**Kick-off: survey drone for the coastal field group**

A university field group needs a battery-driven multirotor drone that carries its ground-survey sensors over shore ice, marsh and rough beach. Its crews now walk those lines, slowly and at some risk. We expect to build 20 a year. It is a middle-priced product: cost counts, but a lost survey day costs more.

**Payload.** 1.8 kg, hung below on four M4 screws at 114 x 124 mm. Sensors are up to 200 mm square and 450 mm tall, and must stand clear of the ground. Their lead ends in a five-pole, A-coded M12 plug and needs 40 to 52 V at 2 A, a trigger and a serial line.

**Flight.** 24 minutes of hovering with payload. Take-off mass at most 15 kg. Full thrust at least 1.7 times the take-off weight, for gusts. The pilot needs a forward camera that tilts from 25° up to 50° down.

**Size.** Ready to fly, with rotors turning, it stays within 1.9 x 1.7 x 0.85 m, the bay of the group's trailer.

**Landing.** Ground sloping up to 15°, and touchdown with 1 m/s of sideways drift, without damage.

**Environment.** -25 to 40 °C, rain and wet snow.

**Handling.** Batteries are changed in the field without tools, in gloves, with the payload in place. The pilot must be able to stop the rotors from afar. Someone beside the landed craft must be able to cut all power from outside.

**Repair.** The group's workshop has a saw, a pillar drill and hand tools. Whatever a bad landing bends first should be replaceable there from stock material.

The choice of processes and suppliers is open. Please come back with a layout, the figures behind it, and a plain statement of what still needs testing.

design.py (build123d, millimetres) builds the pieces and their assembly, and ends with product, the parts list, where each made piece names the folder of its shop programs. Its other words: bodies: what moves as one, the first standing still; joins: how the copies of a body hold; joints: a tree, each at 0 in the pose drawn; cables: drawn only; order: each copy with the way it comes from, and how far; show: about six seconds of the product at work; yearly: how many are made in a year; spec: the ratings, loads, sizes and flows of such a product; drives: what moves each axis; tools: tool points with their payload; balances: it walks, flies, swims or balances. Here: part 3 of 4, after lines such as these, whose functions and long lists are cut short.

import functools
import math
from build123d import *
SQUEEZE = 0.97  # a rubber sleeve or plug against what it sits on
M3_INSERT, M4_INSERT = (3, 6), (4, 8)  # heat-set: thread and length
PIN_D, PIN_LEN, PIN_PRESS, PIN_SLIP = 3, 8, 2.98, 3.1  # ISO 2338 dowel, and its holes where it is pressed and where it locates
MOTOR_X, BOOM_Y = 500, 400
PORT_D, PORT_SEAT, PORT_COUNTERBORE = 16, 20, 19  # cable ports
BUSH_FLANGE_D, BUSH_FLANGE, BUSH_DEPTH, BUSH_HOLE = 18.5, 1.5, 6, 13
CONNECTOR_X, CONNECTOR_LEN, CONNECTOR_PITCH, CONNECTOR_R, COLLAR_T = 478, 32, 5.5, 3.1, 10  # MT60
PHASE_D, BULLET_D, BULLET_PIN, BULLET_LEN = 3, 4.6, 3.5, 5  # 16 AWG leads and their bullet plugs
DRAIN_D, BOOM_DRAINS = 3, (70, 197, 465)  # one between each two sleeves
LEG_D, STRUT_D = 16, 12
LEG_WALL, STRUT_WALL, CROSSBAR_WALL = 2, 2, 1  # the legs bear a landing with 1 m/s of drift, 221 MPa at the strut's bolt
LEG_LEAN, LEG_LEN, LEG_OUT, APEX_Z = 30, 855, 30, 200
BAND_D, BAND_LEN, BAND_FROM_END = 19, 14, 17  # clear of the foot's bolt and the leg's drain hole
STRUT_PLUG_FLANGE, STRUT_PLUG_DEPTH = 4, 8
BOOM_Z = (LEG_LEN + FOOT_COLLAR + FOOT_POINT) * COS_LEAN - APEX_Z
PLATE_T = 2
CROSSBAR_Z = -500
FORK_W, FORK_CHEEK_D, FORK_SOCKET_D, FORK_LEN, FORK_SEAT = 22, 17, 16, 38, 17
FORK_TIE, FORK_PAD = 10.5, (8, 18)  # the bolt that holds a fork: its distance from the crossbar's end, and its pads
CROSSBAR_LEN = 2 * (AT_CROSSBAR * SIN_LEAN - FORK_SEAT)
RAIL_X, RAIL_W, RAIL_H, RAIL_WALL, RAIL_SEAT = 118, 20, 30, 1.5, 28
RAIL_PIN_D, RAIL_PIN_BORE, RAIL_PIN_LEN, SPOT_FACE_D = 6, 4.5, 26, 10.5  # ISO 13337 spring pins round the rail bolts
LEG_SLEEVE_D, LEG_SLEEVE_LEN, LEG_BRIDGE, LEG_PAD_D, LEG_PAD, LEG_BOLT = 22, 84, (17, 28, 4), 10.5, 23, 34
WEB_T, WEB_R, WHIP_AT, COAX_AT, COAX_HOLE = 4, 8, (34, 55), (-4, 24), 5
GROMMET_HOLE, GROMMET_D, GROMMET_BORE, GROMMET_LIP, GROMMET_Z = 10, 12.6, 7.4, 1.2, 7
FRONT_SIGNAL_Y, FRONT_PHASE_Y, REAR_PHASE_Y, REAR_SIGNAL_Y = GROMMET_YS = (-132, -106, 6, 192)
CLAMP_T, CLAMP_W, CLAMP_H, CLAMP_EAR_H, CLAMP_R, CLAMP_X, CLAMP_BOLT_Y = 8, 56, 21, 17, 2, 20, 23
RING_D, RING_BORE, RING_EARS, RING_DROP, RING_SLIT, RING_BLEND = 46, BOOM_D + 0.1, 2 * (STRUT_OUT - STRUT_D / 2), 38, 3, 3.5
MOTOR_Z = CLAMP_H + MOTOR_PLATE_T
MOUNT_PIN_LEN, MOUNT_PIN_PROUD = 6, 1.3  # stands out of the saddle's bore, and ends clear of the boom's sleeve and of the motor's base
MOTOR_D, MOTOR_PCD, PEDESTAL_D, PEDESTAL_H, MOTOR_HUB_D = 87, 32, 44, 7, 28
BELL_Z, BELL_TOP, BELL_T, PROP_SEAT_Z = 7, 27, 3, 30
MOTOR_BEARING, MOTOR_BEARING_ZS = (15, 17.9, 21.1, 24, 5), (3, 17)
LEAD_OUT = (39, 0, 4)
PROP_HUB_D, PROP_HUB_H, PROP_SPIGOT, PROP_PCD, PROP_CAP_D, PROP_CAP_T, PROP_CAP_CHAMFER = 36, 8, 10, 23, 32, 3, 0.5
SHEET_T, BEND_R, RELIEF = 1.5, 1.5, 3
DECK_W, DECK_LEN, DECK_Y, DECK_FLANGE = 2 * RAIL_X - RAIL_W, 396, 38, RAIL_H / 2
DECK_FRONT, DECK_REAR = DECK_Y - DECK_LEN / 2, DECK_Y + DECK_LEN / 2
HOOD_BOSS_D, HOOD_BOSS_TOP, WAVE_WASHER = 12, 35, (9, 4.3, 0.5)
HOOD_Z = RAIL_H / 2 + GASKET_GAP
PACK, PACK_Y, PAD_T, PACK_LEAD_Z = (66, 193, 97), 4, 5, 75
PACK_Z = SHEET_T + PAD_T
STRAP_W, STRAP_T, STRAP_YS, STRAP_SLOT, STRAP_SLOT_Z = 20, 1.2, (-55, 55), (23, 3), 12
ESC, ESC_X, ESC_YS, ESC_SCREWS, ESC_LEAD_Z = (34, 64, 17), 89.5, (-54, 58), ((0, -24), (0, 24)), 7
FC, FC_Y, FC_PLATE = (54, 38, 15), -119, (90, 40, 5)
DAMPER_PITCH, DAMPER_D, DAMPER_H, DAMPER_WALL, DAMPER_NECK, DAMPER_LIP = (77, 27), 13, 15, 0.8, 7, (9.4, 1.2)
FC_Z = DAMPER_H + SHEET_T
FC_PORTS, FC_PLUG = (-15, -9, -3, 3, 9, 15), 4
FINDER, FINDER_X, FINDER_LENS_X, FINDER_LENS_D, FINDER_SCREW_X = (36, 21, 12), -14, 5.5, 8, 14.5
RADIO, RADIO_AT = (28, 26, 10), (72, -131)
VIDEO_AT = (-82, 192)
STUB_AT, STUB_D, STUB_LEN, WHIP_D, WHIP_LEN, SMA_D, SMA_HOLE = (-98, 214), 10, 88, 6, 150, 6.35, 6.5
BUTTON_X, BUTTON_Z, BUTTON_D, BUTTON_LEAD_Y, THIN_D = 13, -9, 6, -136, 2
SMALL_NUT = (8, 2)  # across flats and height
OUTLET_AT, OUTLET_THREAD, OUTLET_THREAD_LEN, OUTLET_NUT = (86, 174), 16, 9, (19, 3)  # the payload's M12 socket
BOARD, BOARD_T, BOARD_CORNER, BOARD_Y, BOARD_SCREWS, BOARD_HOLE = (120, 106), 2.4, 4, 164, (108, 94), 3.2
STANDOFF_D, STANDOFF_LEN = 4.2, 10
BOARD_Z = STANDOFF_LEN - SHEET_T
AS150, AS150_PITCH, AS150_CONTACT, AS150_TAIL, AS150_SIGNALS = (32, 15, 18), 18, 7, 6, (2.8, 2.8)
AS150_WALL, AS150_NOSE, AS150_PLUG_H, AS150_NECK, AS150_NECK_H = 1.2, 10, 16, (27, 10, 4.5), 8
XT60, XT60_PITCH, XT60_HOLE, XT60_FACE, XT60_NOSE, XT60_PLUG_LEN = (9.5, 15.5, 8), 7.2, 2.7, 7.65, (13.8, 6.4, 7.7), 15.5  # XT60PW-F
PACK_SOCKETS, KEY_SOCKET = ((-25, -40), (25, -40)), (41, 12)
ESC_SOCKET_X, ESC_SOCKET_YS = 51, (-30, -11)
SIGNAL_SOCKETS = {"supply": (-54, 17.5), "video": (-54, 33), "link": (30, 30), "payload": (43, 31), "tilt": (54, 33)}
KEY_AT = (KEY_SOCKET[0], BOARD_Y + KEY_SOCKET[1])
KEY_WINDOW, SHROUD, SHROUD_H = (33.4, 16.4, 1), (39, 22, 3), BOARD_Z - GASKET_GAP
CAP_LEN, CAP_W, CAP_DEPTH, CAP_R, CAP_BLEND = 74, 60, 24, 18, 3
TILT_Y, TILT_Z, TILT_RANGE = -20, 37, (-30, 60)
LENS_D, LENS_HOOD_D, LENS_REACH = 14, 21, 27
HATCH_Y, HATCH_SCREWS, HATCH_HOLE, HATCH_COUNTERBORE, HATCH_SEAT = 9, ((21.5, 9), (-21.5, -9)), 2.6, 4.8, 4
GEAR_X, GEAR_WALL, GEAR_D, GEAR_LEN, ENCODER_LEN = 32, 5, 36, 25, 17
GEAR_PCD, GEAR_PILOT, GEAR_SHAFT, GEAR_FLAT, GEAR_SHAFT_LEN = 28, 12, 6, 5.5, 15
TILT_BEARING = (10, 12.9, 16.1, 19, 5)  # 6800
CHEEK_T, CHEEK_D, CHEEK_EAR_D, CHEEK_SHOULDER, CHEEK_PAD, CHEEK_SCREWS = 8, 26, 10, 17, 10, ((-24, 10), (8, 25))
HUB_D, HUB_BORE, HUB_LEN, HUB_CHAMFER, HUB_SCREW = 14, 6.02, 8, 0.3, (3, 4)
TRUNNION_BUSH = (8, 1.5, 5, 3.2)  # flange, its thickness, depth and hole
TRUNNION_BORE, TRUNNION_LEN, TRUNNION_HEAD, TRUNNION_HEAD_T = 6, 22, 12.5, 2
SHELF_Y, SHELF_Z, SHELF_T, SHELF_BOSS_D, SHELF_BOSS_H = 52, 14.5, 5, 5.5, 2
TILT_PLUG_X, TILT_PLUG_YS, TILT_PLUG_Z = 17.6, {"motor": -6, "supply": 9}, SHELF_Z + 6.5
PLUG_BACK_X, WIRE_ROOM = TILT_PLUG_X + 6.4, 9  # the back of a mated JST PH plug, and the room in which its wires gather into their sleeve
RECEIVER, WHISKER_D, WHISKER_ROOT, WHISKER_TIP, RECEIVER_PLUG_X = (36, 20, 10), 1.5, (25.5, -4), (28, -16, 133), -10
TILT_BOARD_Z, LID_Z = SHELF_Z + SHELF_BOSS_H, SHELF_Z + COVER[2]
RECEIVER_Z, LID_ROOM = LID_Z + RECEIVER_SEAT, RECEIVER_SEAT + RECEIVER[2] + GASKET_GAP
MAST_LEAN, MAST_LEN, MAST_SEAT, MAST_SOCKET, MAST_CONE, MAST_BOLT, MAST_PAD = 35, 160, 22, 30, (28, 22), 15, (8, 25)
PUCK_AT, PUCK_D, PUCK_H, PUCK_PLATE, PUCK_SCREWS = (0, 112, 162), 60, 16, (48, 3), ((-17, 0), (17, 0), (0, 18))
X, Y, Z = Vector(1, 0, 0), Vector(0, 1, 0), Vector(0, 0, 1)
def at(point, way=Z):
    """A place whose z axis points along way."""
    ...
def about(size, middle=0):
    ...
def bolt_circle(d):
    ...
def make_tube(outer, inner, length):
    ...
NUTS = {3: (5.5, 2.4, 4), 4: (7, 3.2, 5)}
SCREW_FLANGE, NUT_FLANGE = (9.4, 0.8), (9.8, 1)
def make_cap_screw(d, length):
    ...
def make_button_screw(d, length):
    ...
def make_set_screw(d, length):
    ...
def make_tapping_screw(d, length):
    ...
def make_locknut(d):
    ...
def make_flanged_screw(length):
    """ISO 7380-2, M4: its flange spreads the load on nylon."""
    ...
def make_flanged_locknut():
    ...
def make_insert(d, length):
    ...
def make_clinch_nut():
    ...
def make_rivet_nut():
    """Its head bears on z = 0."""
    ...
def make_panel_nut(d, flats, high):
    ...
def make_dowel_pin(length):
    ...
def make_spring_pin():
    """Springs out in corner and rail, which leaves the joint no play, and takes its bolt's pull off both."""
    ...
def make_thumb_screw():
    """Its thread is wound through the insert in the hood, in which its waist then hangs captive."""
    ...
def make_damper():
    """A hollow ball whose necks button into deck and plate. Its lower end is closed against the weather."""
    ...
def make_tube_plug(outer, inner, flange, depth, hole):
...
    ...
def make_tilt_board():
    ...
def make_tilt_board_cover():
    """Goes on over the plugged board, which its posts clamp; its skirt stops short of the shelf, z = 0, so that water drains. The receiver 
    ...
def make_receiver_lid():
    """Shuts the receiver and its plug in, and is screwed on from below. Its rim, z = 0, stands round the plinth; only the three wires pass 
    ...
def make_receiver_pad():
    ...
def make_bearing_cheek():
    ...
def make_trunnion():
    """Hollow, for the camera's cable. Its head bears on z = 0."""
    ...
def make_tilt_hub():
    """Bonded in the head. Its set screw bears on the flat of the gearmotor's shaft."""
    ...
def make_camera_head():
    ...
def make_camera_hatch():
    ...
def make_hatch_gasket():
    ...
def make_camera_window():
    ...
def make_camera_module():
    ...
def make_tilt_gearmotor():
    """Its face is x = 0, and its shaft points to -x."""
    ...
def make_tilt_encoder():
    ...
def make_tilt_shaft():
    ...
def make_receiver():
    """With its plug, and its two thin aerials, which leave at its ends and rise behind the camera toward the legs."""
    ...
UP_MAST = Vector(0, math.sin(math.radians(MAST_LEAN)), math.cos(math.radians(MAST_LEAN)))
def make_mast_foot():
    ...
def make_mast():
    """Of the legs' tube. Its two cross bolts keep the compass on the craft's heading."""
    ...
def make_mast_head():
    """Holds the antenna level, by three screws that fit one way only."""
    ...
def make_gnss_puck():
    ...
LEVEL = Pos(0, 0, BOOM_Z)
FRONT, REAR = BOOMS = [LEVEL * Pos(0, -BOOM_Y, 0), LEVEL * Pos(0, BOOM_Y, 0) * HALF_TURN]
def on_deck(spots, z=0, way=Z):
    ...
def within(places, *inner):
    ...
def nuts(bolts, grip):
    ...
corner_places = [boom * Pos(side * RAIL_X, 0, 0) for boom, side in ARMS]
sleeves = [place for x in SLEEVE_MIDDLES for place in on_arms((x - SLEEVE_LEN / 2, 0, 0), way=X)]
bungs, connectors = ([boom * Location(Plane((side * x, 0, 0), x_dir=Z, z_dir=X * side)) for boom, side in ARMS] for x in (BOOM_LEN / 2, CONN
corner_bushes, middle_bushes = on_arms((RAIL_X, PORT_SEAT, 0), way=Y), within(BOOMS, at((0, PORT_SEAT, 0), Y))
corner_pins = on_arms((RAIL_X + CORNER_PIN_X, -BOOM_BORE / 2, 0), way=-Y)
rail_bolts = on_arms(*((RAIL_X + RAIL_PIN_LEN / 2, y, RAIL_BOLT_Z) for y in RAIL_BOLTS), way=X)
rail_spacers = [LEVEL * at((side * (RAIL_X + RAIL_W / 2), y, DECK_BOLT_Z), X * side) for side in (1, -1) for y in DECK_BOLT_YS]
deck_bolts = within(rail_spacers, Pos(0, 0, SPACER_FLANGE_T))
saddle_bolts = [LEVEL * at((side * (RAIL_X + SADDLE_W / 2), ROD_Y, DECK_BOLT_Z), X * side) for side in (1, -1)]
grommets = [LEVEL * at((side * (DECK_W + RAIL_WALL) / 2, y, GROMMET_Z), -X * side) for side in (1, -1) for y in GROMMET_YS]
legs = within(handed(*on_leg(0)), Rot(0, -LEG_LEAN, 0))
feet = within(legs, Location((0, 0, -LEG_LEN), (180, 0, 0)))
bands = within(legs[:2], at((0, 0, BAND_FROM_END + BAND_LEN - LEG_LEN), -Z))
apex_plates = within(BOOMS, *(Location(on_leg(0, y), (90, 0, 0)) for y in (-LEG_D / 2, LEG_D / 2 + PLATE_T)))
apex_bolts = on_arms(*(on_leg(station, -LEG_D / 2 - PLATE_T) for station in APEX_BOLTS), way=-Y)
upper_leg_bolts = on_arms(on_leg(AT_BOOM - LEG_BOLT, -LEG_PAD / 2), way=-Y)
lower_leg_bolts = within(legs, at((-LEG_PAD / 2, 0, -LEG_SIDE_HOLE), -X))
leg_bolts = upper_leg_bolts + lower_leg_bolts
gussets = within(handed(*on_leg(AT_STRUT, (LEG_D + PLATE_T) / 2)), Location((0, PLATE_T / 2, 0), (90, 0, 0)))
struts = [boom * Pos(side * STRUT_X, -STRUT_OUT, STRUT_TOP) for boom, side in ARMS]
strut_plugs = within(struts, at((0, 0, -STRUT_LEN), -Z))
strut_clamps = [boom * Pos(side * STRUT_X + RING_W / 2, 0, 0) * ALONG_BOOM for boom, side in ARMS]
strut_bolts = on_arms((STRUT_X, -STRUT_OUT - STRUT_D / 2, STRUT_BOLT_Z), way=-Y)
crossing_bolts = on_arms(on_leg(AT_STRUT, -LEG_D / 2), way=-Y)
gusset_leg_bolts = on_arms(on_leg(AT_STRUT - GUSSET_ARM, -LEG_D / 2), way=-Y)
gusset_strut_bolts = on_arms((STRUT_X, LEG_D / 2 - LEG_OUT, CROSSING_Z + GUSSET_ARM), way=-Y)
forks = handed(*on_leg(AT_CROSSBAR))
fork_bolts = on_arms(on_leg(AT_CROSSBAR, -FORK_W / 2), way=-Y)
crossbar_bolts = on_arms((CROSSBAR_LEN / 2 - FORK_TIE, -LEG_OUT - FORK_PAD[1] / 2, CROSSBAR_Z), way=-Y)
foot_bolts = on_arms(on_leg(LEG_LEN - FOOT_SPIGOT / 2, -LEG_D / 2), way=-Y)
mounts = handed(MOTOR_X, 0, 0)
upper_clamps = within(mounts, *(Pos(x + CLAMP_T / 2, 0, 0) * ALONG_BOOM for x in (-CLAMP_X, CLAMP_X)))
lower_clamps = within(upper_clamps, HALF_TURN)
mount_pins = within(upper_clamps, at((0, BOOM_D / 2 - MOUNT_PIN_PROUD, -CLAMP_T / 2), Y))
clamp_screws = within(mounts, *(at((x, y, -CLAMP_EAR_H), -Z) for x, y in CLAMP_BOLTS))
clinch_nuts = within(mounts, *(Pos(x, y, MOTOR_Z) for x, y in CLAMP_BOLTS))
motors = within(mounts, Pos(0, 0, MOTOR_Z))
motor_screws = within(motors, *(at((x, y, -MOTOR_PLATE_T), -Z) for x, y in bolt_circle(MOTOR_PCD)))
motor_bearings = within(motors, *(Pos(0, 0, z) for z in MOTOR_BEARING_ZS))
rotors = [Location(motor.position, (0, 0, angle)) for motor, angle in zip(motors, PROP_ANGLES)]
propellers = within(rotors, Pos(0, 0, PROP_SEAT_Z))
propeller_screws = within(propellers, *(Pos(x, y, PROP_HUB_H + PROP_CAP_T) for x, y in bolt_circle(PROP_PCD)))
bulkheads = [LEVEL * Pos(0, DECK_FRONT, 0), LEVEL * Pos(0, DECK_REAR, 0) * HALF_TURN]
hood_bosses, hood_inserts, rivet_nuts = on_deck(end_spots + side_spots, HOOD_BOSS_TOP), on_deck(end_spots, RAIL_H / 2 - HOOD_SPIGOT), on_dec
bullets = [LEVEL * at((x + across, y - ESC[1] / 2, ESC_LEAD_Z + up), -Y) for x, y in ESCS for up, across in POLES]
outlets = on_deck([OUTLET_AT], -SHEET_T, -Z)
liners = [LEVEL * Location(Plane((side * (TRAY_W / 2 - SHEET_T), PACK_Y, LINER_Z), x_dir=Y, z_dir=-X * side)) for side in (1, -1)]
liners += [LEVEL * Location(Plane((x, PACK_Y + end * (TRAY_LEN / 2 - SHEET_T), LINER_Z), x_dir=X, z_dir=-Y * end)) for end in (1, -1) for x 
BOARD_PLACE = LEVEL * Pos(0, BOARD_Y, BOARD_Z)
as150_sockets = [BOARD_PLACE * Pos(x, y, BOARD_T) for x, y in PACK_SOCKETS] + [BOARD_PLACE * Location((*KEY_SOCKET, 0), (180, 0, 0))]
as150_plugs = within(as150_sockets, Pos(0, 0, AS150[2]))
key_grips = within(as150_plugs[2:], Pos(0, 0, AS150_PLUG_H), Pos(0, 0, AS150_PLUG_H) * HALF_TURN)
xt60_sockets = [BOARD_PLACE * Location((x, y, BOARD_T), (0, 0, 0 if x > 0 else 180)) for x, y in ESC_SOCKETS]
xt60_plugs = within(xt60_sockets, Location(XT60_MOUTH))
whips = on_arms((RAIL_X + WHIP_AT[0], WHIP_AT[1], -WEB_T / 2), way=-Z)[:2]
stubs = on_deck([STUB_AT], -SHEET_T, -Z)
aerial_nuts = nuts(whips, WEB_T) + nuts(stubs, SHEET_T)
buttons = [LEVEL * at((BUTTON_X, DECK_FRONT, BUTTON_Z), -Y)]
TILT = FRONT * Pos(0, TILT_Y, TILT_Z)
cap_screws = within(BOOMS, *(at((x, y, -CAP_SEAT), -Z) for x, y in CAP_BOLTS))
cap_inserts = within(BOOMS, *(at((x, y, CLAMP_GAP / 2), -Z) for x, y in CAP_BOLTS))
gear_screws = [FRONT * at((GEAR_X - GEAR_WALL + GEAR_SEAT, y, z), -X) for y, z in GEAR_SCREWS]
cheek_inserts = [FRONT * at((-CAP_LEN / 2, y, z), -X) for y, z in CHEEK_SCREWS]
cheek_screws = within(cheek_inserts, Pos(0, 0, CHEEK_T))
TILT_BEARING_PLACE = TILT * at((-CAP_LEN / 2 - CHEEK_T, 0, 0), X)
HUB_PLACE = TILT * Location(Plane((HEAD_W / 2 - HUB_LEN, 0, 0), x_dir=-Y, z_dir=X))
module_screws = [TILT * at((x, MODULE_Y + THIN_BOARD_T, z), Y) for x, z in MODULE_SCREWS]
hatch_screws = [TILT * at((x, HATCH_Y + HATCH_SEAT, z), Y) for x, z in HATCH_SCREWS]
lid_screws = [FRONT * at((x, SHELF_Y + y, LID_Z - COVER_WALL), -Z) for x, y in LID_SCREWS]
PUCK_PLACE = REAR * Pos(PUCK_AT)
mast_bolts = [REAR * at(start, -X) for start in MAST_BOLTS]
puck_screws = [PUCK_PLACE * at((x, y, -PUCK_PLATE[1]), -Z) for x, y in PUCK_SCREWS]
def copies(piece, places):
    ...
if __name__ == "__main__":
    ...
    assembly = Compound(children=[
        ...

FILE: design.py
        *copies(make_boom(), BOOMS),  # Boom
        *copies(make_boom_sleeve(), sleeves),  # Boom sleeve
        *copies(make_boom_plug(), bungs),  # Boom plug
        *copies(make_phase_connector(), connectors),  # Phase connector
        *copies(make_connector_collar(), within(connectors, Pos(0, 0, (CONNECTOR_LEN - COLLAR_T) / 2))),  # Connector collar
        *copies(make_tube_plug(BUSH_FLANGE_D, PORT_D, BUSH_FLANGE, BUSH_DEPTH, BUSH_HOLE), corner_bushes + middle_bushes),  # Port bush
        *copies(make_right_corner(), corner_places[0::2]),  # Right corner
        *copies(make_left_corner(), corner_places[1::2]),  # Left corner
        *copies(make_dowel_pin(PIN_LEN), corner_pins),  # Corner pin
        *copies(make_spring_pin(), rail_bolts),  # Rail spring pin
        *copies(make_flanged_screw(35), rail_bolts),  # Rail bolt
        *copies(make_flanged_locknut(), nuts(rail_bolts, RAIL_PIN_LEN)),  # Rail nut
        *copies(make_leg(), legs),  # Leg
        *copies(make_foot(), feet),  # Foot
        *copies(make_cap_screw(4, 25), foot_bolts),  # Foot bolt
        *copies(make_locknut(4), nuts(foot_bolts, LEG_D)),  # Foot nut
        *copies(make_tube(BAND_D, SQUEEZE * LEG_D, BAND_LEN), bands),  # Leg band
        *copies(make_flanged_screw(30), leg_bolts),  # Leg bolt
        *copies(make_flanged_locknut(), nuts(leg_bolts, LEG_PAD)),  # Leg nut
        *copies(make_apex_plate(), apex_plates),  # Apex plate
        *copies(make_cap_screw(4, 30), apex_bolts),  # Apex bolt
        *copies(make_locknut(4), nuts(apex_bolts, LEG_D + 2 * PLATE_T)),  # Apex nut
        *copies(make_strut_clamp(), strut_clamps),  # Strut clamp
        *copies(make_strut(), struts),  # Strut
        *copies(make_tube_plug(STRUT_D, STRUT_D - 2 * STRUT_WALL, STRUT_PLUG_FLANGE, STRUT_PLUG_DEPTH, DRAIN_D), strut_plugs),  # Strut plug
        *copies(make_cap_screw(4, 35), strut_bolts),  # Strut bolt
        *copies(make_locknut(4), nuts(strut_bolts, STRUT_D + RING_EARS)),  # Strut nut
        *copies(make_gusset(), gussets),  # Gusset
        *copies(make_cap_screw(4, 40), crossing_bolts),  # Crossing bolt
        *copies(make_locknut(4), nuts(crossing_bolts, LEG_D + PLATE_T + STRUT_D)),  # Crossing nut
        *copies(make_cap_screw(4, 25), gusset_leg_bolts),  # Gusset bolt
        *copies(make_cap_screw(4, 20), gusset_strut_bolts),  # Tie bolt
        *copies(make_locknut(4), nuts(gusset_leg_bolts, LEG_D + PLATE_T)),  # Gusset nut
        *copies(make_locknut(4), nuts(gusset_strut_bolts, STRUT_D + PLATE_T)),  # Tie nut
        *copies(make_crossbar(), within(BOOMS, Location(Plane((-CROSSBAR_LEN / 2, -LEG_OUT, CROSSBAR_Z), x_dir=Z, z_dir=X)))),  # Crossbar
        *copies(make_crossbar_fork(), forks),  # Crossbar fork
        *copies(make_cap_screw(3, 25), crossbar_bolts),  # Crossbar bolt
        *copies(make_locknut(3), nuts(crossbar_bolts, FORK_PAD[1])),  # Crossbar nut
        *copies(make_flanged_screw(30), fork_bolts),  # Fork bolt
        *copies(make_flanged_locknut(), nuts(fork_bolts, FORK_W)),  # Fork nut
        *copies(make_motor_saddle(), upper_clamps),  # Motor saddle
        *copies(make_dowel_pin(MOUNT_PIN_LEN), mount_pins),  # Mount pin
        *copies(make_motor_clamp(), lower_clamps),  # Motor clamp
        *copies(make_motor_plate(), within(mounts, Pos(0, 0, CLAMP_H))),  # Motor plate
        *copies(make_clinch_nut(), clinch_nuts),  # Clinch nut
        *copies(make_cap_screw(4, 45), clamp_screws),  # Clamp screw, thread lock
        *copies(make_cap_screw(4, 8), motor_screws),  # Motor screw, thread lock
        *copies(make_motor_base(), motors),  # Motor base
        *copies(make_motor_stator(), motors),  # Motor stator
        *copies(make_motor_winding(), motors),  # Motor winding
        *copies(make_outer_ring(MOTOR_BEARING), motor_bearings),  # Motor bearing outer ring
        *copies(make_inner_ring(MOTOR_BEARING), motor_bearings),  # Motor bearing inner ring
        *copies(make_motor_rotor(), rotors),  # Motor rotor
        *copies(make_motor_magnets(), rotors),  # Motor magnet ring
        *copies(make_motor_circlip(), within(rotors, Pos(0, 0, MOTOR_BEARING_ZS[0] - 1))),  # Motor circlip
        *copies(make_ccw_propeller(), propellers[0::2]),  # Propeller CCW
        *copies(make_cw_propeller(), propellers[1::2]),  # Propeller CW
        *copies(make_propeller_cap(), within(propellers, Pos(0, 0, PROP_HUB_H))),  # Propeller cap
        *copies(make_cap_screw(3, 16), propeller_screws),  # Propeller screw, thread lock
        *copies(make_bulkhead(), bulkheads),  # Bulkhead
        *copies(make_tapping_screw(2.9, 9.5), on_deck(BULKHEAD_HOLES, -SHEET_T, -Z)),  # Bulkhead screw
        *copies(make_insert(*M4_INSERT), hood_inserts),  # Hood insert
        *copies(make_rivet_nut(), rivet_nuts),  # Rivet nut
        LEVEL * Pos(0, DECK_Y, 0) * make_hood(),  # Hood-1
        LEVEL * Pos(0, DECK_Y, HOOD_Z) * make_hood_gasket(),  # Hood gasket-1
        *copies(make_insert(*M4_INSERT), hood_bosses),  # Keeper insert
        *copies(make_tube(*WAVE_WASHER), hood_bosses),  # Hood wave washer
        *copies(make_thumb_screw(), within(hood_bosses, Pos(0, 0, WAVE_WASHER[2]))),  # Hood thumb screw
        LEVEL * Pos(0, PACK_Y, 0) * make_battery_tray(),  # Battery tray-1
        LEVEL * Pos(0, PACK_Y, SHEET_T) * make_battery_pad(),  # Battery pad-1
        *copies(make_tray_liner(), liners),  # Tray liner
        *copies(make_battery(), [LEVEL * Pos(x, PACK_Y, PACK_Z) for x in about(PACK[0])]),  # Battery
        *copies(make_battery_strap(), [LEVEL * Pos(0, PACK_Y + y, 0) for y in STRAP_YS]),  # Battery strap
        *copies(make_payload_post(), on_deck(POSTS, -SHEET_T, -Z)),  # Payload post
        *copies(make_button_screw(4, 12), on_deck(POSTS, SHEET_T)),  # Post screw, thread lock
        *copies(make_speed_controller(), [LEVEL * Pos(x, y, 0) for x, y in ESCS]),  # Speed controller
        *copies(make_bullet_plug(), bullets),  # Phase plug
        LEVEL * Pos(FINDER_X, FC_Y, 0) * make_rangefinder(),  # Rangefinder-1
        *copies(make_damper(), on_deck(DAMPERS)),  # Damper
        *copies(make_button_screw(3, 6), on_deck(ESC_HOLES + FINDER_HOLES, -SHEET_T, -Z)),  # Belly screw, thread lock
        LEVEL * Pos(0, FC_Y, DAMPER_H) * make_controller_plate(),  # Controller plate-1
        LEVEL * Pos(0, FC_Y, FC_Z) * make_flight_controller(),  # Flight controller-1
        *copies(make_radio(), [LEVEL * Pos(side * RADIO_AT[0], RADIO_AT[1], 0) for side in (1, -1)]),  # Data radio
        LEVEL * Pos(*VIDEO_AT, 0) * make_radio(),  # Video transmitter-1
        *copies(make_aerial(WHIP_D, WHIP_D - 2, WHIP_LEN), whips),  # Whip antenna
        *copies(make_aerial(STUB_D, STUB_D - 2, STUB_LEN), stubs),  # Stub antenna
        *copies(make_panel_nut(SMA_D, *SMALL_NUT), aerial_nuts),  # SMA nut, thread lock
        *copies(make_arming_button(), buttons),  # Arming button
        *copies(make_panel_nut(BUTTON_D, *SMALL_NUT), nuts(buttons, SHEET_T)),  # Button nut, thread lock
        *copies(make_payload_socket(), outlets),  # Payload socket
        *copies(make_panel_nut(OUTLET_THREAD, *OUTLET_NUT), nuts(outlets, SHEET_T)),  # Socket nut, thread lock
        *copies(make_tube(STANDOFF_D, 3, STANDOFF_LEN), on_deck(STANDOFFS, -SHEET_T)),  # Standoff
        BOARD_PLACE * make_power_board(),  # Power board-1
        *copies(make_button_screw(3, 6), on_deck(STANDOFFS, BOARD_Z + BOARD_T)),  # Board screw, thread lock
        *copies(make_as150_socket(), as150_sockets),  # AS150 socket
        *copies(make_as150_plug(), as150_plugs[:2]),  # AS150 plug
        as150_plugs[2] * make_loop_key(),  # Loop key-1
        *copies(make_key_grip(), key_grips),  # Key grip
        *copies(make_xt60_socket(), xt60_sockets),  # XT60 socket
        *copies(make_xt60_plug(), xt60_plugs),  # XT60 plug
        LEVEL * Pos(*KEY_AT, 0) * make_key_shroud(),  # Key shroud-1
        LEVEL * Pos(*KEY_AT, SHROUD_H) * make_key_seal(),  # Key seal-1
        LEVEL * Pos(*KEY_AT, -SHEET_T) * make_key_guard(),  # Key guard-1
        *copies(make_tapping_screw(2.9, 9.5), on_deck(GUARD_HOLES)),  # Guard screw
        FRONT * make_camera_yoke(),  # Camera yoke-1
        REAR * make_mast_foot(),  # Mast foot-1
        *copies(make_clamp_cap(), BOOMS),  # Clamp cap
        *copies(make_insert(*M4_INSERT), cap_inserts),  # Cap insert
        *copies(make_cap_screw(4, 12), cap_screws),  # Cap screw, thread lock
        REAR * Rot(-MAST_LEAN, 0, 0) * Pos(0, 0, MAST_SEAT) * make_mast(),  # Mast-1
        REAR * make_mast_head(),  # Mast head-1
        *copies(make_cap_screw(3, 30), mast_bolts),  # Mast bolt
        *copies(make_locknut(3), nuts(mast_bolts, MAST_PAD[1])),  # Mast nut
        PUCK_PLACE * make_gnss_puck(),  # GNSS antenna-1
        *copies(make_button_screw(3, 8), puck_screws),  # Antenna screw, thread lock
        FRONT * Pos(0, SHELF_Y, TILT_BOARD_Z) * make_tilt_board(),  # Tilt board-1
        FRONT * Pos(0, SHELF_Y, SHELF_Z) * make_tilt_board_cover(),  # Tilt board cover-1
        *copies(make_tapping_screw(2.2, 13), [FRONT * at((x, y, SHELF_Z - SHELF_T), -Z) for x, y in SHELF_HOLES]),  # Cover screw
        FRONT * Pos(0, SHELF_Y, RECEIVER_Z) * make_receiver(),  # Command receiver-1
        FRONT * Pos(0, SHELF_Y, LID_Z) * make_receiver_lid(),  # Receiver lid-1
        FRONT * Pos(0, SHELF_Y, LID_Z + LID_ROOM) * make_receiver_pad(),  # Receiver pad-1
        *copies(make_tapping_screw(2.2, 9.5), lid_screws),  # Lid screw
        TILT * Pos(GEAR_X, 0, 0) * make_tilt_gearmotor(),  # Tilt gearmotor-1
        TILT * Pos(GEAR_X, 0, 0) * make_tilt_encoder(),  # Tilt encoder-1
        TILT * Pos(GEAR_X, 0, 0) * make_tilt_shaft(),  # Tilt shaft-1
        *copies(make_button_screw(3, 8), gear_screws),  # Gearmotor screw, thread lock
        TILT * Location(Plane((-CAP_LEN / 2 - CHEEK_T, 0, 0), x_dir=-Y, z_dir=-X)) * make_bearing_cheek(),  # Bearing cheek-1
        *copies(make_insert(*M3_INSERT), cheek_inserts),  # Cheek insert
        *copies(make_cap_screw(3, 14), cheek_screws),  # Cheek screw, thread lock
        TILT_BEARING_PLACE * make_outer_ring(TILT_BEARING),  # Tilt bearing outer ring-1
        TILT_BEARING_PLACE * make_inner_ring(TILT_BEARING),  # Tilt bearing inner ring-1
        TILT_BEARING_PLACE * make_trunnion(),  # Trunnion-1
        TILT_BEARING_PLACE * at((0, 0, -TRUNNION_HEAD_T), -Z) * make_tube_plug(TRUNNION_BUSH[0], TRUNNION_BORE, *TRUNNION_BUSH[1:]),  # Trunnion bush-1
        HUB_PLACE * make_tilt_hub(),  # Tilt hub-1
        HUB_PLACE * at((GEAR_FLAT - GEAR_SHAFT / 2 + HUB_SCREW[1], 0, HUB_LEN / 2), X) * make_set_screw(*HUB_SCREW),  # Hub screw, thread lock-1
        TILT * make_camera_head(),  # Camera head-1
        TILT * make_camera_hatch(),  # Camera hatch-1
        TILT * make_camera_module(),  # Camera module-1
        TILT * Location((0, HATCH_Y, 0), (90, 0, 0)) * make_hatch_gasket(),  # Hatch gasket-1
        TILT * at((0, -LENS_REACH, 0), Y) * make_camera_window(),  # Camera window-1
        *copies(make_tapping_screw(2.2, 6.5), module_screws),  # Camera screw
        *copies(make_tapping_screw(2.2, 9.5), hatch_screws),  # Hatch screw
    ])

# ---------------------------------------------------------------- wiring
BLACK_LEAD, RED_LEAD, GREY_LEAD = "black rubber", "#b3261e rubber", "#55585c rubber"
BUNDLE_PITCH = PHASE_D + 0.2
PHASE_BUNDLE = [(across * BUNDLE_PITCH / CONNECTOR_PITCH, up * BUNDLE_PITCH / CONNECTOR_PITCH) for up, across in POLES]
PHASE_PORT, PHASE_LANE, SIGNAL_LANE, LOW_LANE = RAIL_X + 2.8, RAIL_X + 4, RAIL_X - 1.5, RAIL_X - 5.5
PORT_X, PORT_Z, LINK_X, LINK_Z = FC[0] / 2 + FC_PLUG, FC_Z + FC[2] / 2, 80, 27
RADIO_PORT, BOOM_PORT, BELLY_PORT, REAR_ESC_PORT, LINK_PORT, FRONT_ESC_PORT = (FC_Y + y for y in FC_PORTS)
BOARD_TOP = BOARD_Z + BOARD_T


def cable(d, finish, corners, beside=(0, 0), starts_on="frame", fan=1):
    """Straight runs between corners, with round bends. beside: its place in a bundle, across and above. fan: how much the bundle opens in its last bend."""
    corners = [Vector(x, y, z + BOOM_Z) for x, y, z in corners]
    ways = [(b - a).normalized() for a, b in zip(corners, corners[1:])]
    across = Z.cross(ways[0]).normalized() if abs(ways[0].Z) < 0.9 else Y
    shift = across * beside[0] + ways[0].cross(across) * beside[1]
    radius = 3.2 * d + shift.length
    through = [(corners[0] + shift, ways[0])]
    for corner, before, after in zip(corners[1:], ways, ways[1:]):
        angle = before.get_angle(after)
        reach = radius * math.tan(math.radians(angle / 2))
        through.append((corner - before * reach + shift, before))
        shift = shift.rotate(Axis((0, 0, 0), before.cross(after)), angle)
        through.append((corner + after * reach + shift * (fan if after is ways[-1] else 1), after))
    through.append((corners[-1] + shift * fan, ways[-1]))
    return {"d": d, "finish": finish, "through": [[starts_on if k == 0 else "frame", [round(v, 2) for v in point], [round(v, 3) for v in way]] for k, (point, way) in enumerate(through)]}


def mirrored(side, corners):
    return [(side * x, y, z) for x, y, z in corners]


def board_socket(name, z):
    x, y = SIGNAL_SOCKETS[name]
    return x, y + BOARD_Y, z


def side_cables(side):
    """What both sides of the body have alike."""
    found, plug_x, plug_z = [], ESC_SOCKET_X + XT60_MOUTH.origin.X + XT60_PLUG_LEN, BOARD_TOP + XT60[2] / 2
    (front_start, front_end), (rear_start, rear_end) = (about(ESC[1], y) for y in ESC_YS)
    rear_plug, front_plug = (BOARD_Y + y for y in ESC_SOCKET_YS)
    for end, hole, start in ((-1, FRONT_PHASE_Y, front_start), (1, REAR_PHASE_Y, rear_start)):  # motor phases
        y, x = end * BOOM_Y, MOTOR_X + LEAD_OUT[0]
        lead = [(x, y, MOTOR_Z + LEAD_OUT[2]), (x, y, 0), (CONNECTOR_X + CONNECTOR_LEN, y, 0)]
        run = [(CONNECTOR_X, y, 0), (PHASE_PORT, y, 0), (PHASE_PORT, y - end * 80, 0), (PHASE_LANE, y - end * 160, GROMMET_Z),
               (PHASE_LANE, hole, GROMMET_Z), (ESC_X, hole, ESC_LEAD_Z), (ESC_X, start - BULLET_LEN, ESC_LEAD_Z)]
        found += [cable(PHASE_D, BLACK_LEAD, mirrored(side, part), (across, sense * up), fan=CONNECTOR_PITCH / BUNDLE_PITCH) for part, sense in ((lead, -side), (run, 1)) for across, up in PHASE_BUNDLE]
    front_supply = [(ESC_X, front_end, 11), (ESC_X, front_end + 5, 11), (ESC_X, front_end + 24, 21), (ESC_X, rear_start, 21), (ESC_X + 10, ESC_YS[1], 21), (ESC_X + 10, rear_plug - 22, 21),
                    (ESC_X + 10, rear_plug - 2, plug_z), (ESC_X + 10, front_plug, plug_z), (plug_x, front_plug, plug_z)]
    rear_supply = [(ESC_X, rear_end, 11), (ESC_X, rear_end + 8, 11), (ESC_X, rear_end + 22, plug_z), (ESC_X, rear_plug, plug_z), (plug_x, rear_plug, plug_z)]
    for run in (front_supply, rear_supply):
        found += [cable(3.5, finish, mirrored(side, run), (across, 0)) for finish, across in zip((RED_LEAD, BLACK_LEAD), about(XT60_PITCH))]
    for d, finish, pole in ((6.3, BLACK_LEAD, -AS150_PITCH / 2), (6.3, RED_LEAD, AS150_PITCH / 2), (2.5, GREY_LEAD, 0)):  # pack leads, and the thermistor's pair
        x, y = side * PACK_SOCKETS[1][0] + pole, BOARD_Y + PACK_SOCKETS[1][1]
        found.append(cable(d, finish, [(side * PACK[0] / 2 + pole, PACK_Y + PACK[1] / 2 + 3, PACK_LEAD_Z), (x, y, PACK_LEAD_Z), (x, y, BOARD_TOP + AS150[2] + AS150_PLUG_H + AS150_NECK_H)]))
    signal_x, whip, coax = ESC_X - 13, (RAIL_X + WHIP_AT[0], WHIP_AT[1] - BOOM_Y), (RAIL_X + COAX_AT[0], COAX_AT[1] - BOOM_Y)
    thin = [
        [(signal_x, front_start, 13), (signal_x, FRONT_ESC_PORT, 13), (62, FRONT_ESC_PORT, 13), (48, FRONT_ESC_PORT, PORT_Z), (PORT_X, FRONT_ESC_PORT, PORT_Z)],  # throttle, front
        [(signal_x, rear_start, 13), (signal_x, rear_start - 8, 13), (signal_x, rear_start - 26, 22), (signal_x, REAR_ESC_PORT, 22), (PORT_X, REAR_ESC_PORT, 22)],  # throttle, rear
        [(RADIO_AT[0] - RADIO[0] / 2, RADIO_PORT, 5), (50, RADIO_PORT, 5), (50, RADIO_PORT, PORT_Z), (PORT_X, RADIO_PORT, PORT_Z)],  # radio
        [(*whip, 7), (*whip, 27), (*coax, 27), (*coax, GROMMET_Z - 2), (coax[0], FRONT_SIGNAL_Y - 1, GROMMET_Z - 2), (RADIO_AT[0] + RADIO[0] / 2, FRONT_SIGNAL_Y - 1, GROMMET_Z - 2)],  # whip's coax
    ]
    return found + [cable(THIN_D, GREY_LEAD, mirrored(side, run)) for run in thin]


def to_rear_grommet(start_y):
    """Into the front boom's middle port, and low along a rail to its rear grommet."""
    return [(3, start_y, -2), (3, -BOOM_Y, -2), (LOW_LANE + 1.5, -BOOM_Y, -2), (LOW_LANE + 1.5, 80 - BOOM_Y, -2), (LOW_LANE, 120 - BOOM_Y, -2), (LOW_LANE, 90, -2),
            (LOW_LANE, 125, GROMMET_Z), (SIGNAL_LANE, 160, GROMMET_Z), (SIGNAL_LANE, REAR_SIGNAL_Y, GROMMET_Z)]


def single_cables():
    tilt_y, socket_top, encoder_x = TILT_Y - BOOM_Y, BOARD_TOP + 5, GEAR_X + GEAR_LEN + ENCODER_LEN / 2
    shelf_y, high, receiver_z = SHELF_Y - BOOM_Y, GROMMET_Z + 1.3, RECEIVER_Z + RECEIVER[2] / 2
    plug_x, motor_y, supply_y = PLUG_BACK_X, shelf_y + TILT_PLUG_YS["motor"], shelf_y + TILT_PLUG_YS["supply"]
    to_controller = [(SIGNAL_LANE, FRONT_SIGNAL_Y + 1, high), (100, FRONT_SIGNAL_Y + 1, high), (76, BOOM_PORT, PORT_Z), (PORT_X, BOOM_PORT, PORT_Z)]
    link = [(LINK_X, BOARD_Y - 10, LINK_Z), (LINK_X, LINK_PORT, LINK_Z), (PORT_X, LINK_PORT, LINK_Z)]
    belly = [(50, BELLY_PORT, 9), (50, BELLY_PORT, PORT_Z), (PORT_X, BELLY_PORT, PORT_Z)]
    video_x, video_y = VIDEO_AT
    receiver_x, puck_y = -RECEIVER_PLUG_X, BOOM_Y - PUCK_AT[1] - PUCK_D / 2 + 3
    return [
        cable(3, BLACK_LEAD, [(-8, tilt_y, TILT_Z), (-58, tilt_y, TILT_Z), (-58, tilt_y + 35, TILT_Z), (-58, shelf_y, -2), *mirrored(-1, to_rear_grommet(shelf_y)),
                              (video_x - RADIO[0] / 2, REAR_SIGNAL_Y, GROMMET_Z)], starts_on="camera"),  # camera
        cable(3.5, BLACK_LEAD, [(encoder_x, tilt_y + GEAR_D / 2, TILT_Z), (encoder_x, tilt_y + 32, TILT_Z), (encoder_x, motor_y, TILT_PLUG_Z), (plug_x, motor_y, TILT_PLUG_Z)]),  # tilt motor and encoder
        cable(3, BLACK_LEAD, [(plug_x, supply_y, TILT_PLUG_Z), (46, supply_y, TILT_PLUG_Z), (46, supply_y, -2), *to_rear_grommet(supply_y), (92, REAR_SIGNAL_Y, GROMMET_Z),
                              (76, board_socket("tilt", 0)[1], 29), board_socket("tilt", 29), board_socket("tilt", socket_top)]),  # 12 V and command for the tilt board
        cable(2.5, BLACK_LEAD, mirrored(-1, [(receiver_x, shelf_y + RECEIVER[1] / 2 + FC_PLUG, receiver_z), (receiver_x, shelf_y + 32, receiver_z), (receiver_x, shelf_y + 32, 2), (3, shelf_y, 2),
                                             (3, -BOOM_Y, 2), (SIGNAL_LANE, -BOOM_Y, 2), (SIGNAL_LANE, 90 - BOOM_Y, 2), (SIGNAL_LANE, 160 - BOOM_Y, high), *to_controller])),  # command receiver
        cable(2.5, BLACK_LEAD, [(0, puck_y, PUCK_AT[2]), (0, puck_y, 146), (0, BOOM_Y - 98, 116), (0, BOOM_Y - 41, 34), (0, BOOM_Y - 41, 1), (0, BOOM_Y, 1), (SIGNAL_LANE, BOOM_Y, 1),
                                (SIGNAL_LANE, FRONT_PHASE_Y, 1), (SIGNAL_LANE, FRONT_SIGNAL_Y + 12, high), *to_controller]),  # satellite receiver and compass
        cable(3, GREY_LEAD, [board_socket("supply", socket_top), board_socket("supply", LINK_Z), *mirrored(-1, link)]),  # 5 V, current and voltage
        cable(3, GREY_LEAD, [board_socket("link", socket_top), board_socket("link", LINK_Z), *link]),  # pack sensing, tilt command, and the payload's trigger and data
        cable(4, BLACK_LEAD, [(*OUTLET_AT, OUTLET_THREAD_LEN - SHEET_T), (*OUTLET_AT, 29), board_socket("payload", 29), board_socket("payload", socket_top)]),  # payload socket
        cable(THIN_D, GREY_LEAD, [board_socket("video", socket_top), board_socket("video", 24), (video_x + 6, video_y + 5, 24), (video_x + 6, video_y + 5, RADIO[2])]),  # 12 V for video
        cable(THIN_D, GREY_LEAD, [(video_x - 6, video_y + 4, RADIO[2]), (video_x - 6, video_y + 4, 22), (*STUB_AT, 22), (*STUB_AT, 9 - SHEET_T)]),  # stub's coax
        cable(THIN_D, GREY_LEAD, [(BUTTON_X, DECK_FRONT + 8, BUTTON_Z), (BUTTON_X, BUTTON_LEAD_Y, BUTTON_Z), (BUTTON_X, BUTTON_LEAD_Y, 9), (BUTTON_X, BELLY_PORT, 9), *belly]),  # arming button
        cable(THIN_D, GREY_LEAD, [(FINDER_X - FINDER[0] / 2, BELLY_PORT, 9), *mirrored(-1, belly)]),  # rangefinder
    ]


# ---------------------------------------------------------------- product
def named(piece, *numbers):
    return [f"{piece}-{n}" for n in numbers]


def first(piece, count, start=1):
    return named(piece, *range(start, start + count))


def share(piece, each, k):
    """The copies of a piece that go with arm or boom number k, from 0."""
    return first(piece, each, k * each + 1)


def put(names, way, travel=30, **more):
    return {"put": names, "from": [round(v, 4) for v in way], "travel": travel, **more}


def fit(piece, places, travel, start=1, sense=1):
    """Steps that bring the copies at these places in along their own axes."""
    ways = {}
    for name, place in zip(first(piece, len(places), start), places):
        ways.setdefault(tuple(round(sense * v, 4) + 0 for v in place.z_axis.direction), []).append(name)
    return [put(names, way, travel) for way, names in ways.items()]


def bolted(kind, bolts, start=1):
    return fit(f"{kind} bolt", bolts, 45, start) + fit(f"{kind} nut", bolts, 12, start, -1)


def pairs(some, others, how):
    """Joins some to others in turn."""
    return [[name, others[k * len(others) // len(some)], how] for k, name in enumerate(some)]


CORNERS = ["Right corner-1", "Left corner-1", "Right corner-2", "Left corner-2"]
PROPELLERS = ["Propeller CCW-1", "Propeller CW-1", "Propeller CCW-2", "Propeller CW-2"]
OUTBOARD = [X, -X, -X, X]
BOTH_BOOMS, RAILS = first("Boom", 2), ["Right rail-1", "Left rail-1"]


def motor_fixed(k):
    return share("Motor base", 1, k) + share("Motor stator", 1, k) + share("Motor winding", 1, k) + share("Motor bearing outer ring", 2, k)


def motor_moving(k):
    return share("Motor rotor", 1, k) + share("Motor magnet ring", 1, k) + share("Motor circlip", 1, k) + share("Motor bearing inner ring", 2, k)


def boom_steps(k):
    steps, inward = [{"put": share("Boom", 1, k)}], Y * (1 - 2 * k)
    for arm in (2 * k, 2 * k + 1):
        way = OUTBOARD[arm]
        steps += [*(put(named("Boom sleeve", arm + n), way, travel) for n, travel in ((1, 410), (9, 320), (5, 60))), put([CORNERS[arm]], way, 440),
                  put(named("Corner pin", arm + 1), -inward, 12), put(named("Port bush", arm + 1), inward, 65), put(named("Strut clamp", arm + 1), way, 300)]
    name = f"boom {k + 1}"
    return [{"group": name, "steps": steps}, put([f"@{name}"], -inward, 60)]


def saddle_steps(k):
    name = f"saddle {k + 1}"
    return [{"group": name, "steps": [{"put": share("Motor saddle", 1, k)}, put(share("Mount pin", 1, k), Z, 12)]}, put([f"@{name}"], Z)]


def frame_steps(k):
    out, name = Y * (2 * k - 1), f"crossbar {k + 1}"
    return [put(share("Gusset", 2, k), -out), put(share("Strut", 2, k), -Z, 40), put(named("Apex plate", 2 * k + 1), out), put(named("Apex plate", 2 * k + 2), Z, 80),
            {"group": name, "steps": [{"put": share("Crossbar", 1, k)}, *(put(named("Crossbar fork", arm + 1), OUTBOARD[arm]) for arm in (2 * k, 2 * k + 1)),
                                       put(share("Crossbar bolt", 2, k), out, 45), put(share("Crossbar nut", 2, k), -out, 12)]}, put([f"@{name}"], -Z, 45)]


def motor_steps(k):
    name = f"motor {k + 1}"
    return [{"group": name, "steps": [{"put": share("Motor plate", 1, k)}, put(share("Clinch nut", 4, k), Z, 10), put(motor_fixed(k) + motor_moving(k), Z), put(share("Motor screw, thread lock", 4, k), -Z, 15)]},
            put([f"@{name}"], Z),
            {"group": f"connector {k + 1}", "steps": [{"put": share("Phase connector", 1, k)}, put(share("Connector collar", 1, k), OUTBOARD[k])]},
            put([f"@connector {k + 1}"], OUTBOARD[k], 60), put(share("Boom plug", 1, k), OUTBOARD[k], 15)]


# The looms are ready-made, with a plug at each end, and have no steps of their own. Each boom gets its looms on the bench, from its tips and its middle port, and
# they are hooked out through the corners' open sockets. Their tails are pushed down the open rails and hooked out of the 10 mm holes, which pass a bullet plug or
# a JST plug end first. Only then do the booms go on, and the slit grommets round the leads.
ORDER = [
    {"put": ["Deck-1"]}, put(first("Standoff", 4), -Z, 15), put(["Button grommet-1"], Z, 10),
    put(RAILS[:1], X), put(RAILS[1:], -X),
    *fit("Rail spacer", rail_spacers, 25), *bolted("Deck", deck_bolts), *fit("Rivet nut", rivet_nuts, 15),
    *boom_steps(0), *boom_steps(1), *fit("Rail spring pin", rail_bolts, 35), *bolted("Rail", rail_bolts), *fit("Grommet", grommets, 10),
    {"group": "rod", "steps": [{"put": ["Cross rod-1"]}, put(["Rod saddle-1"], X, 100), put(["Rod saddle-2"], -X, 100)]}, put(["@rod"], Z, 40), *bolted("Deck", saddle_bolts, len(deck_bolts) + 1),
    # Nose camera and mast
    {"group": "head", "steps": [{"put": ["Camera head-1"]}, put(["Tilt hub-1"], X, 15), put(["Camera window-1"], -Y, 10), put(["Camera module-1"], Y, 40), put(first("Camera screw", 2), Y),
                                put(["Hatch gasket-1"], Y), put(["Camera hatch-1"], Y), put(first("Hatch screw", 2), Y)]},
    {"group": "lid", "steps": [{"put": ["Receiver lid-1"]}, put(["Receiver pad-1"], -Z, 20)]},
    {"group": "cover", "steps": [{"put": ["Tilt board cover-1"]}, put(["Command receiver-1"], Z), put(["@lid"], Z, 20), put(first("Lid screw", 2), -Z, 25)]},
    {"group": "trunnion", "steps": [{"put": ["Trunnion-1"]}, put(["Tilt bearing inner ring-1", "Tilt bearing outer ring-1"], X)]},
    {"group": "nose", "steps": [{"put": ["Camera yoke-1"]}, put(first("Cap insert", 4), -Z, 12), put(first("Cheek insert", 2), -X, 10), put(["Tilt gearmotor-1", "Tilt encoder-1", "Tilt shaft-1"], X),
                                put(first("Gearmotor screw, thread lock", 4), -X, 15), put(["@head"], -X, 70), put(["Bearing cheek-1"], -X, 15), put(first("Cheek screw, thread lock", 2), -X, 20), put(["@trunnion"], -X),
                                put(["Trunnion bush-1"], -X, 10), put(["Hub screw, thread lock-1"], -Y),
                                put(["Tilt board-1"], Z), put(["@cover"], Z), put(first("Cover screw", 4), -Z, 20)]},
    {"group": "antenna", "steps": [{"put": ["Mast head-1"]}, put(["GNSS antenna-1"], Z), put(first("Antenna screw, thread lock", 3), -Z, 12)]},
    {"group": "mast", "steps": [{"put": ["Mast foot-1"]}, put(first("Cap insert", 4, 5), -Z, 12), *(put([name], UP_MAST.rotate(Axis.Z, 180), 40) for name in ("Mast-1", "@antenna")), *bolted("Mast", mast_bolts)]},
    put(["@nose"], Z), put(["@mast"], Z), put(first("Clamp cap", 2), -Z), *fit("Cap screw, thread lock", cap_screws, 35), *fit("Port bush", middle_bushes, 20, len(corner_bushes) + 1),
    # A-frames
    *fit("Leg", legs, 300, sense=-1), *fit("Leg bolt", leg_bolts, 45),
    *({"put": share("Leg nut", 2, k), "path": [[0, 10 - 20 * k, 0], [0, 0, 40]]} for k in range(2)), *fit("Leg nut", lower_leg_bolts, 12, len(upper_leg_bolts) + 1, -1),
    *frame_steps(0), *frame_steps(1),
    *bolted("Apex", apex_bolts), *bolted("Strut", strut_bolts), *bolted("Crossing", crossing_bolts), *bolted("Gusset", gusset_leg_bolts), *bolted("Tie", gusset_strut_bolts), *bolted("Fork", fork_bolts),
    *fit("Strut plug", strut_plugs, 15), *fit("Leg band", bands, 45), *fit("Foot", feet, 20), *bolted("Foot", foot_bolts),
    # Motors
    *(step for k in range(8) for step in saddle_steps(k)), *(step for k in range(4) for step in motor_steps(k)), put(first("Motor clamp", 8), -Z), *fit("Clamp screw, thread lock", clamp_screws, 60),
    # Body
    put(first("Bulkhead", 2), Z), put(first("Bulkhead screw", 6), -Z, 15), put(first("Hood insert", 4), Z, 12),
    {"group": "tray", "steps": [{"put": ["Battery tray-1"]}, {"put": first("Battery strap", 2), "in_place": "threaded"}]},
    put(["@tray"], Z), put(first("Payload post", 4), -Z, 10), put(first("Post screw, thread lock", 4), Z, 20), put(["Battery pad-1"], Z), *fit("Tray liner", liners, 10),
    put(first("Speed controller", 4) + ["Rangefinder-1"] + first("Damper", 4), Z), put(first("Belly screw, thread lock", 10), -Z, 12), *fit("Phase plug", bullets, 8),
    *fit("Arming button", buttons, 15), *fit("Button nut, thread lock", buttons, 10, sense=-1), put(["Payload socket-1"], -Z, 15), put(["Socket nut, thread lock-1"], Z, 12),
    put(["Controller plate-1"], Z), put(["Flight controller-1", "Video transmitter-1"] + first("Data radio", 2), Z),
    put(first("Whip antenna", 2) + ["Stub antenna-1"], -Z, 15), put(first("SMA nut, thread lock", 3), Z, 12), put(["Key shroud-1"], Z, 10), put(["Key seal-1"], Z, 10),
    put(["Key guard-1"], -Z), put(first("Guard screw", 2), Z, 15),
    {"group": "power", "steps": [{"put": ["Power board-1"]}, put(first("AS150 socket", 2) + first("XT60 socket", 4), Z, 10), put(["AS150 socket-3"], -Z, 10)]},
    put(["@power"], Z, 40), put(first("Board screw, thread lock", 4), Z, 12), *fit("XT60 plug", xt60_plugs, 12),
    put(["Battery-1"], Z, 40), put(["Battery-2"], Z, 110), put(first("AS150 plug", 2), Z, 15),
    {"group": "hood", "steps": [{"put": ["Hood-1"]}, put(["Hood gasket-1"], -Z, 10), put(first("Keeper insert", len(HOOD_SCREWS)), Z, 12)]}, put(["@hood"], Z, 110),
    *fit("Hood wave washer", hood_bosses, 10), *fit("Hood thumb screw", hood_bosses, 35),
    {"group": "key", "steps": [{"put": ["Loop key-1"]}, put(["Key grip-1"], Y, 15), put(["Key grip-2"], -Y, 15)]},
    put(PROPELLERS, Z), put(first("Propeller cap", 4), Z, 10), put(first("Propeller screw, thread lock", 16), Z, 25), put(["@key"], -Z, 35),
]

JOINS = [
    # Screws draw these shut on the booms
    *pairs(first("Strut clamp", 4), BOTH_BOOMS, "clamp"),
    *pairs(first("Motor saddle", 8), BOTH_BOOMS, "clamp"), *pairs(first("Motor clamp", 8), BOTH_BOOMS, "clamp"),
    *pairs(first("Clamp cap", 2), BOTH_BOOMS, "clamp"), *pairs(["Camera yoke-1", "Mast foot-1"], BOTH_BOOMS, "clamp"),
    # Epoxy
    *(join for start in (1, 5, 9) for join in pairs(first("Boom sleeve", 4, start), BOTH_BOOMS, "glue")),
    *pairs(CORNERS, BOTH_BOOMS, "glue"), *pairs(first("Corner pin", 4), CORNERS, "glue"),
    *pairs(first("Rod saddle", 2), ["Cross rod-1"], "glue"),
    ["Key shroud-1", "Deck-1", "glue"], *pairs(first("Key grip", 2), ["Loop key-1"], "glue"), ["Trunnion-1", "Camera head-1", "glue"], ["Tilt hub-1", "Camera head-1", "glue"],
    # Sealed all round with silicone
    ["Camera window-1", "Camera head-1", "glue"],
    # Self-adhesive foam
    ["Hood gasket-1", "Hood-1", "glue"], ["Hatch gasket-1", "Camera head-1", "glue"], ["Receiver pad-1", "Receiver lid-1", "glue"], ["Key seal-1", "Key shroud-1", "glue"], *pairs(["Battery pad-1", *first("Tray liner", 6)], ["Battery tray-1"], "glue"),
    # Double-sided tape, which peels off for a change; its thickness is not drawn
    ["Flight controller-1", "Controller plate-1", "glue"], *pairs(first("Data radio", 2) + ["Video transmitter-1"], ["Deck-1"], "glue"),
    # Bearing seat, m5: pressed on the bench, with a sleeve on the inner ring
    ["Tilt bearing inner ring-1", "Trunnion-1", "press"],
    # Dowels in reamed holes, and spring pins
    *pairs(first("Mount pin", 8), first("Motor saddle", 8), "press"), *pairs(first("Rail spring pin", 8), CORNERS, "press"),
    # Clinched: the sheet flows into a groove of the shank, which is drawn plain
    *pairs(first("Clinch nut", 16), first("Motor plate", 4), "press"), *pairs(first("Standoff", 4), ["Deck-1"], "press"),
    # Set with a hand tool: the knurled shank swells in its hole and folds out under the wall; the fold is not drawn
    *pairs(first("Rivet nut", 4), RAILS[::-1], "crimp"),
    # Knurled inserts are melted in, not pressed cold
    *pairs(first("Hood insert", 4)[0::2], ["Bulkhead-1"], "press"), *pairs(first("Hood insert", 4)[1::2], ["Bulkhead-2"], "press"),
    *pairs(first("Cap insert", 8), ["Camera yoke-1", "Mast foot-1"], "press"), *pairs(first("Cheek insert", 2), ["Camera yoke-1"], "press"), *pairs(first("Keeper insert", len(HOOD_SCREWS)), ["Hood-1"], "press"),
    # Rubber and foam, pushed on by hand, hold by their own squeeze; their ribs are not drawn
    *pairs(first("Boom plug", 4), first("Boom sleeve", 4, 5), "press"), *pairs(first("Port bush", 4), BOTH_BOOMS, "press"), *pairs(first("Port bush", 2, 5), BOTH_BOOMS, "press"),
    *pairs(first("Connector collar", 4), first("Phase connector", 4), "press"), *pairs(first("Connector collar", 4), first("Boom sleeve", 4, 5), "press"),
    *pairs(first("Leg band", 2), first("Leg", 2), "press"), *pairs(first("Strut plug", 4), first("Strut", 4), "press"), ["Trunnion bush-1", "Trunnion-1", "press"],
    # Sockets on the power board
    *pairs(first("AS150 socket", 3) + first("XT60 socket", 4), ["Power board-1"], "solder"),
    # Plugs hold by their sprung contacts, and pull out by hand
    *pairs(first("AS150 plug", 2) + ["Loop key-1"], first("AS150 socket", 3), "press"), *pairs(first("XT60 plug", 4), first("XT60 socket", 4), "press"),
    *pairs(first("Phase plug", 12), first("Speed controller", 4), "press"),
]

ALLOY, SHEET, NYLON = "aluminium 6061-T6", "aluminium 5052-H32", "PA12"
BRIGHT, ANODISED_BLACK, GREY, BLACK = "aluminium", "#1c1d20 anodised aluminium", "#7f838a plastic", "#1d1e21 plastic"
MOTOR = "brushless outrunner motor 87 x 30, 100 rpm/V, 44.4 V, 1100 W, sensorless"
GEARMOTOR = "DC gearmotor 36 mm, 12 V 5 W, 100:1, with magnetic encoder"


def made(name, material, finish, **more):
    return {name: {"folder": name.lower().replace(" ", "_"), "material": material, "finish": finish, **more}}


def standard(size, *names, finish="stainless steel"):
    return {name: {"bought": size, "finish": finish} for name in names}


def bought(name, what, material, finish, grams, **more):
    return {name: {"bought": what, "material": material, "finish": finish, "grams": grams, **more}}


def thread(d, pitch, start, end, male=False):
    return {"male": male, "d": d, "pitch": pitch, "from": list(start), "to": list(end)}


def flanged_pair(kind, length):
    steel = "stainless steel"
    return {**bought(f"{kind} bolt", f"flanged button head screw ISO 7380-2, M4 x {length}", steel, steel, 0.9 + 0.08 * length, threads=[thread(4, 0.7, (0, 0, 0), (0, 0, -length), True)]),
            **bought(f"{kind} nut", "flanged nylon-insert locknut M4", steel, steel, 1.4, threads=[thread(4, 0.7, (0, 0, 0), (0, 0, NUTS[4][2] + NUT_FLANGE[1]))])}


SMA_PITCH = 25.4 / 36
SMA_THREAD = [thread(SMA_D, SMA_PITCH, (0, 0, 0), (0, 0, -9), True)]

product = {
    "name": "Survey quadcopter drone with two A-frames, outdoor",
    "yearly": 20,
    "pieces": {
        **made("Deck", SHEET, BRIGHT), **made("Battery tray", SHEET, BRIGHT), **made("Controller plate", "stainless steel 304", "stainless steel"),
        **made("Right rail", "aluminium 6063-T6", BRIGHT), **made("Left rail", "aluminium 6063-T6", BRIGHT),
        **made("Leg", ALLOY, BRIGHT), **made("Crossbar", ALLOY, BRIGHT), **made("Cross rod", ALLOY, BRIGHT), **made("Foot", "stainless steel 304", "stainless steel"),
        **made("Strut", ALLOY, ANODISED_BLACK), **made("Mast", ALLOY, ANODISED_BLACK), **made("Payload post", ALLOY, ANODISED_BLACK), **made("Propeller cap", ALLOY, ANODISED_BLACK),
        **made("Apex plate", ALLOY, BRIGHT), **made("Gusset", ALLOY, BRIGHT), **made("Motor plate", ALLOY, BRIGHT), **made("Boom sleeve", ALLOY, BRIGHT),
        **made("Motor saddle", ALLOY, BRIGHT), **made("Motor clamp", ALLOY, BRIGHT), **made("Strut clamp", ALLOY, BRIGHT), **made("Bearing cheek", ALLOY, BRIGHT), **made("Trunnion", ALLOY, BRIGHT),
        **made("Rail spacer", ALLOY, BRIGHT), **made("Tilt board", "FR4", "green plastic"), **made("Tilt board cover", NYLON, GREY), **made("Tray liner", "foam", "black foam"),
        **made("Tilt hub", ALLOY, BRIGHT, threads=[thread(HUB_SCREW[0], 0.5, (HUB_D / 2, 0, HUB_LEN / 2), (HUB_BORE / 2, 0, HUB_LEN / 2))]),
        **made("Mast head", NYLON, GREY), **made("Receiver lid", NYLON, GREY), **made("Key grip", NYLON, BLACK), **made("Receiver pad", "foam", "black foam"), **made("Hatch gasket", "foam", "black foam"),
        **made("Key shroud", NYLON, GREY), **made("Key seal", "foam", "black foam"), **made("Connector collar", "foam", "black foam"),
        **made("Right corner", NYLON, GREY), **made("Left corner", NYLON, GREY), **made("Crossbar fork", NYLON, GREY), **made("Key guard", NYLON, GREY),
        **made("Camera yoke", NYLON, GREY), **made("Mast foot", NYLON, GREY), **made("Clamp cap", NYLON, GREY), **made("Camera head", NYLON, GREY), **made("Camera hatch", NYLON, GREY),
        **made("Rod saddle", NYLON, BLACK), **made("Bulkhead", NYLON, BLACK), **made("Hood", NYLON, BLACK),
        **made("Hood gasket", "foam", "black foam"), **made("Battery pad", "foam", "black foam"), **made("Power board", "FR4", "green plastic"),
        **bought("Boom", "carbon fibre tube 35 x 32 x 1050, roll-wrapped", "carbon fibre", "#17181c plastic", 255),  # stock tube, which its supplier drills
        **bought("Motor base", MOTOR, "aluminium", ANODISED_BLACK, 32, threads=[thread(4, 0.7, (x, y, 0), (x, y, PEDESTAL_H - 0.5)) for x, y in bolt_circle(MOTOR_PCD)]),
        **bought("Motor stator", MOTOR, "electrical steel", "blackened steel", 78), **bought("Motor winding", MOTOR, "copper", "copper", 52),
        **bought("Motor bearing outer ring", MOTOR, "steel", "steel", 4), **bought("Motor bearing inner ring", MOTOR, "steel", "steel", 3),
        **bought("Motor rotor", MOTOR, "aluminium", ANODISED_BLACK, 52, threads=[thread(3, 0.5, (x, y, PROP_SEAT_Z), (x, y, BELL_TOP - BELL_T)) for x, y in bolt_circle(PROP_PCD)]),
        **bought("Motor magnet ring", MOTOR, "steel", "steel", 55), **bought("Motor circlip", MOTOR, "steel", "blackened steel", 0.6),
        **bought("Propeller CCW", "carbon propeller 28 x 9.2 inch, CCW", "carbon fibre", "#26222b plastic", 95),
        **bought("Propeller CW", "carbon propeller 28 x 9.2 inch, CW", "carbon fibre", "#26222b plastic", 95),
        **bought("Battery", "lithium polymer battery 6S 22.2 V 20 Ah, self-heating, with protection board and thermistor", "plastic", "#2b3f6b plastic", 2440),
        **bought("Battery strap", "two-part hook-and-loop strap 20 x 440 with ring", "fabric", "#b3261e fabric", 12, flexible=True),
        **bought("Speed controller", "brushless speed controller 12S 60 A, with bullet sockets", "aluminium", ANODISED_BLACK, 74, threads=[thread(3, 0.5, (x, y, 0), (x, y, 6)) for x, y in ESC_SCREWS]),
        **bought("Flight controller", "flight controller 5 V with inertial sensors and barometer", "plastic", "#3a3d42 plastic", 42),
        **bought("Rangefinder", "laser rangefinder 5 V", "plastic", BLACK, 10, threads=[thread(3, 0.5, (x, 0, 0), (x, 0, 6)) for x in about(2 * FINDER_SCREW_X)]),
        **bought("Data radio", "data radio 868 MHz 5 V, with coaxial socket for an outside antenna", "aluminium", BRIGHT, 15),
        **bought("Video transmitter", "video transmitter 5.8 GHz 12 V, with coaxial socket for an outside antenna", "aluminium", ANODISED_BLACK, 18),
        **bought("Command receiver", "command receiver 2.4 GHz 5 V with two wire antennas", "plastic", "#3a3d42 plastic", 14),
        **bought("GNSS antenna", "RTK GNSS receiver 5 V with antenna and compass", "plastic", BLACK, 48, threads=[thread(3, 0.5, (x, y, 0), (x, y, 6)) for x, y in PUCK_SCREWS]),
        **bought("Whip antenna", "whip antenna 868 MHz on SMA bulkhead", "plastic", "#4a4c52 plastic", 14, threads=SMA_THREAD),
        **bought("Stub antenna", "dipole antenna 5.8 GHz on SMA bulkhead", "plastic", BLACK, 12, threads=SMA_THREAD),
        **bought("SMA nut, thread lock", "SMA nut 1/4-36", "stainless steel", "stainless steel", 0.4, threads=[thread(SMA_D, SMA_PITCH, (0, 0, 0), (0, 0, 2))]),
        **bought("Arming button", "sealed push button M6, 5 V, lit while the bus is live", "plastic", "#6e1c1c plastic", 3, threads=[thread(BUTTON_D, 0.75, (0, 0, 0), (0, 0, -6), True)]),
        **bought("Button nut, thread lock", "panel nut M6 x 0.75", "stainless steel", "stainless steel", 0.4, threads=[thread(BUTTON_D, 0.75, (0, 0, 0), (0, 0, 2))]),
        **bought("Camera module", "HD board camera 26 x 26 with M12 lens, 12 V", "plastic", BLACK, 14),
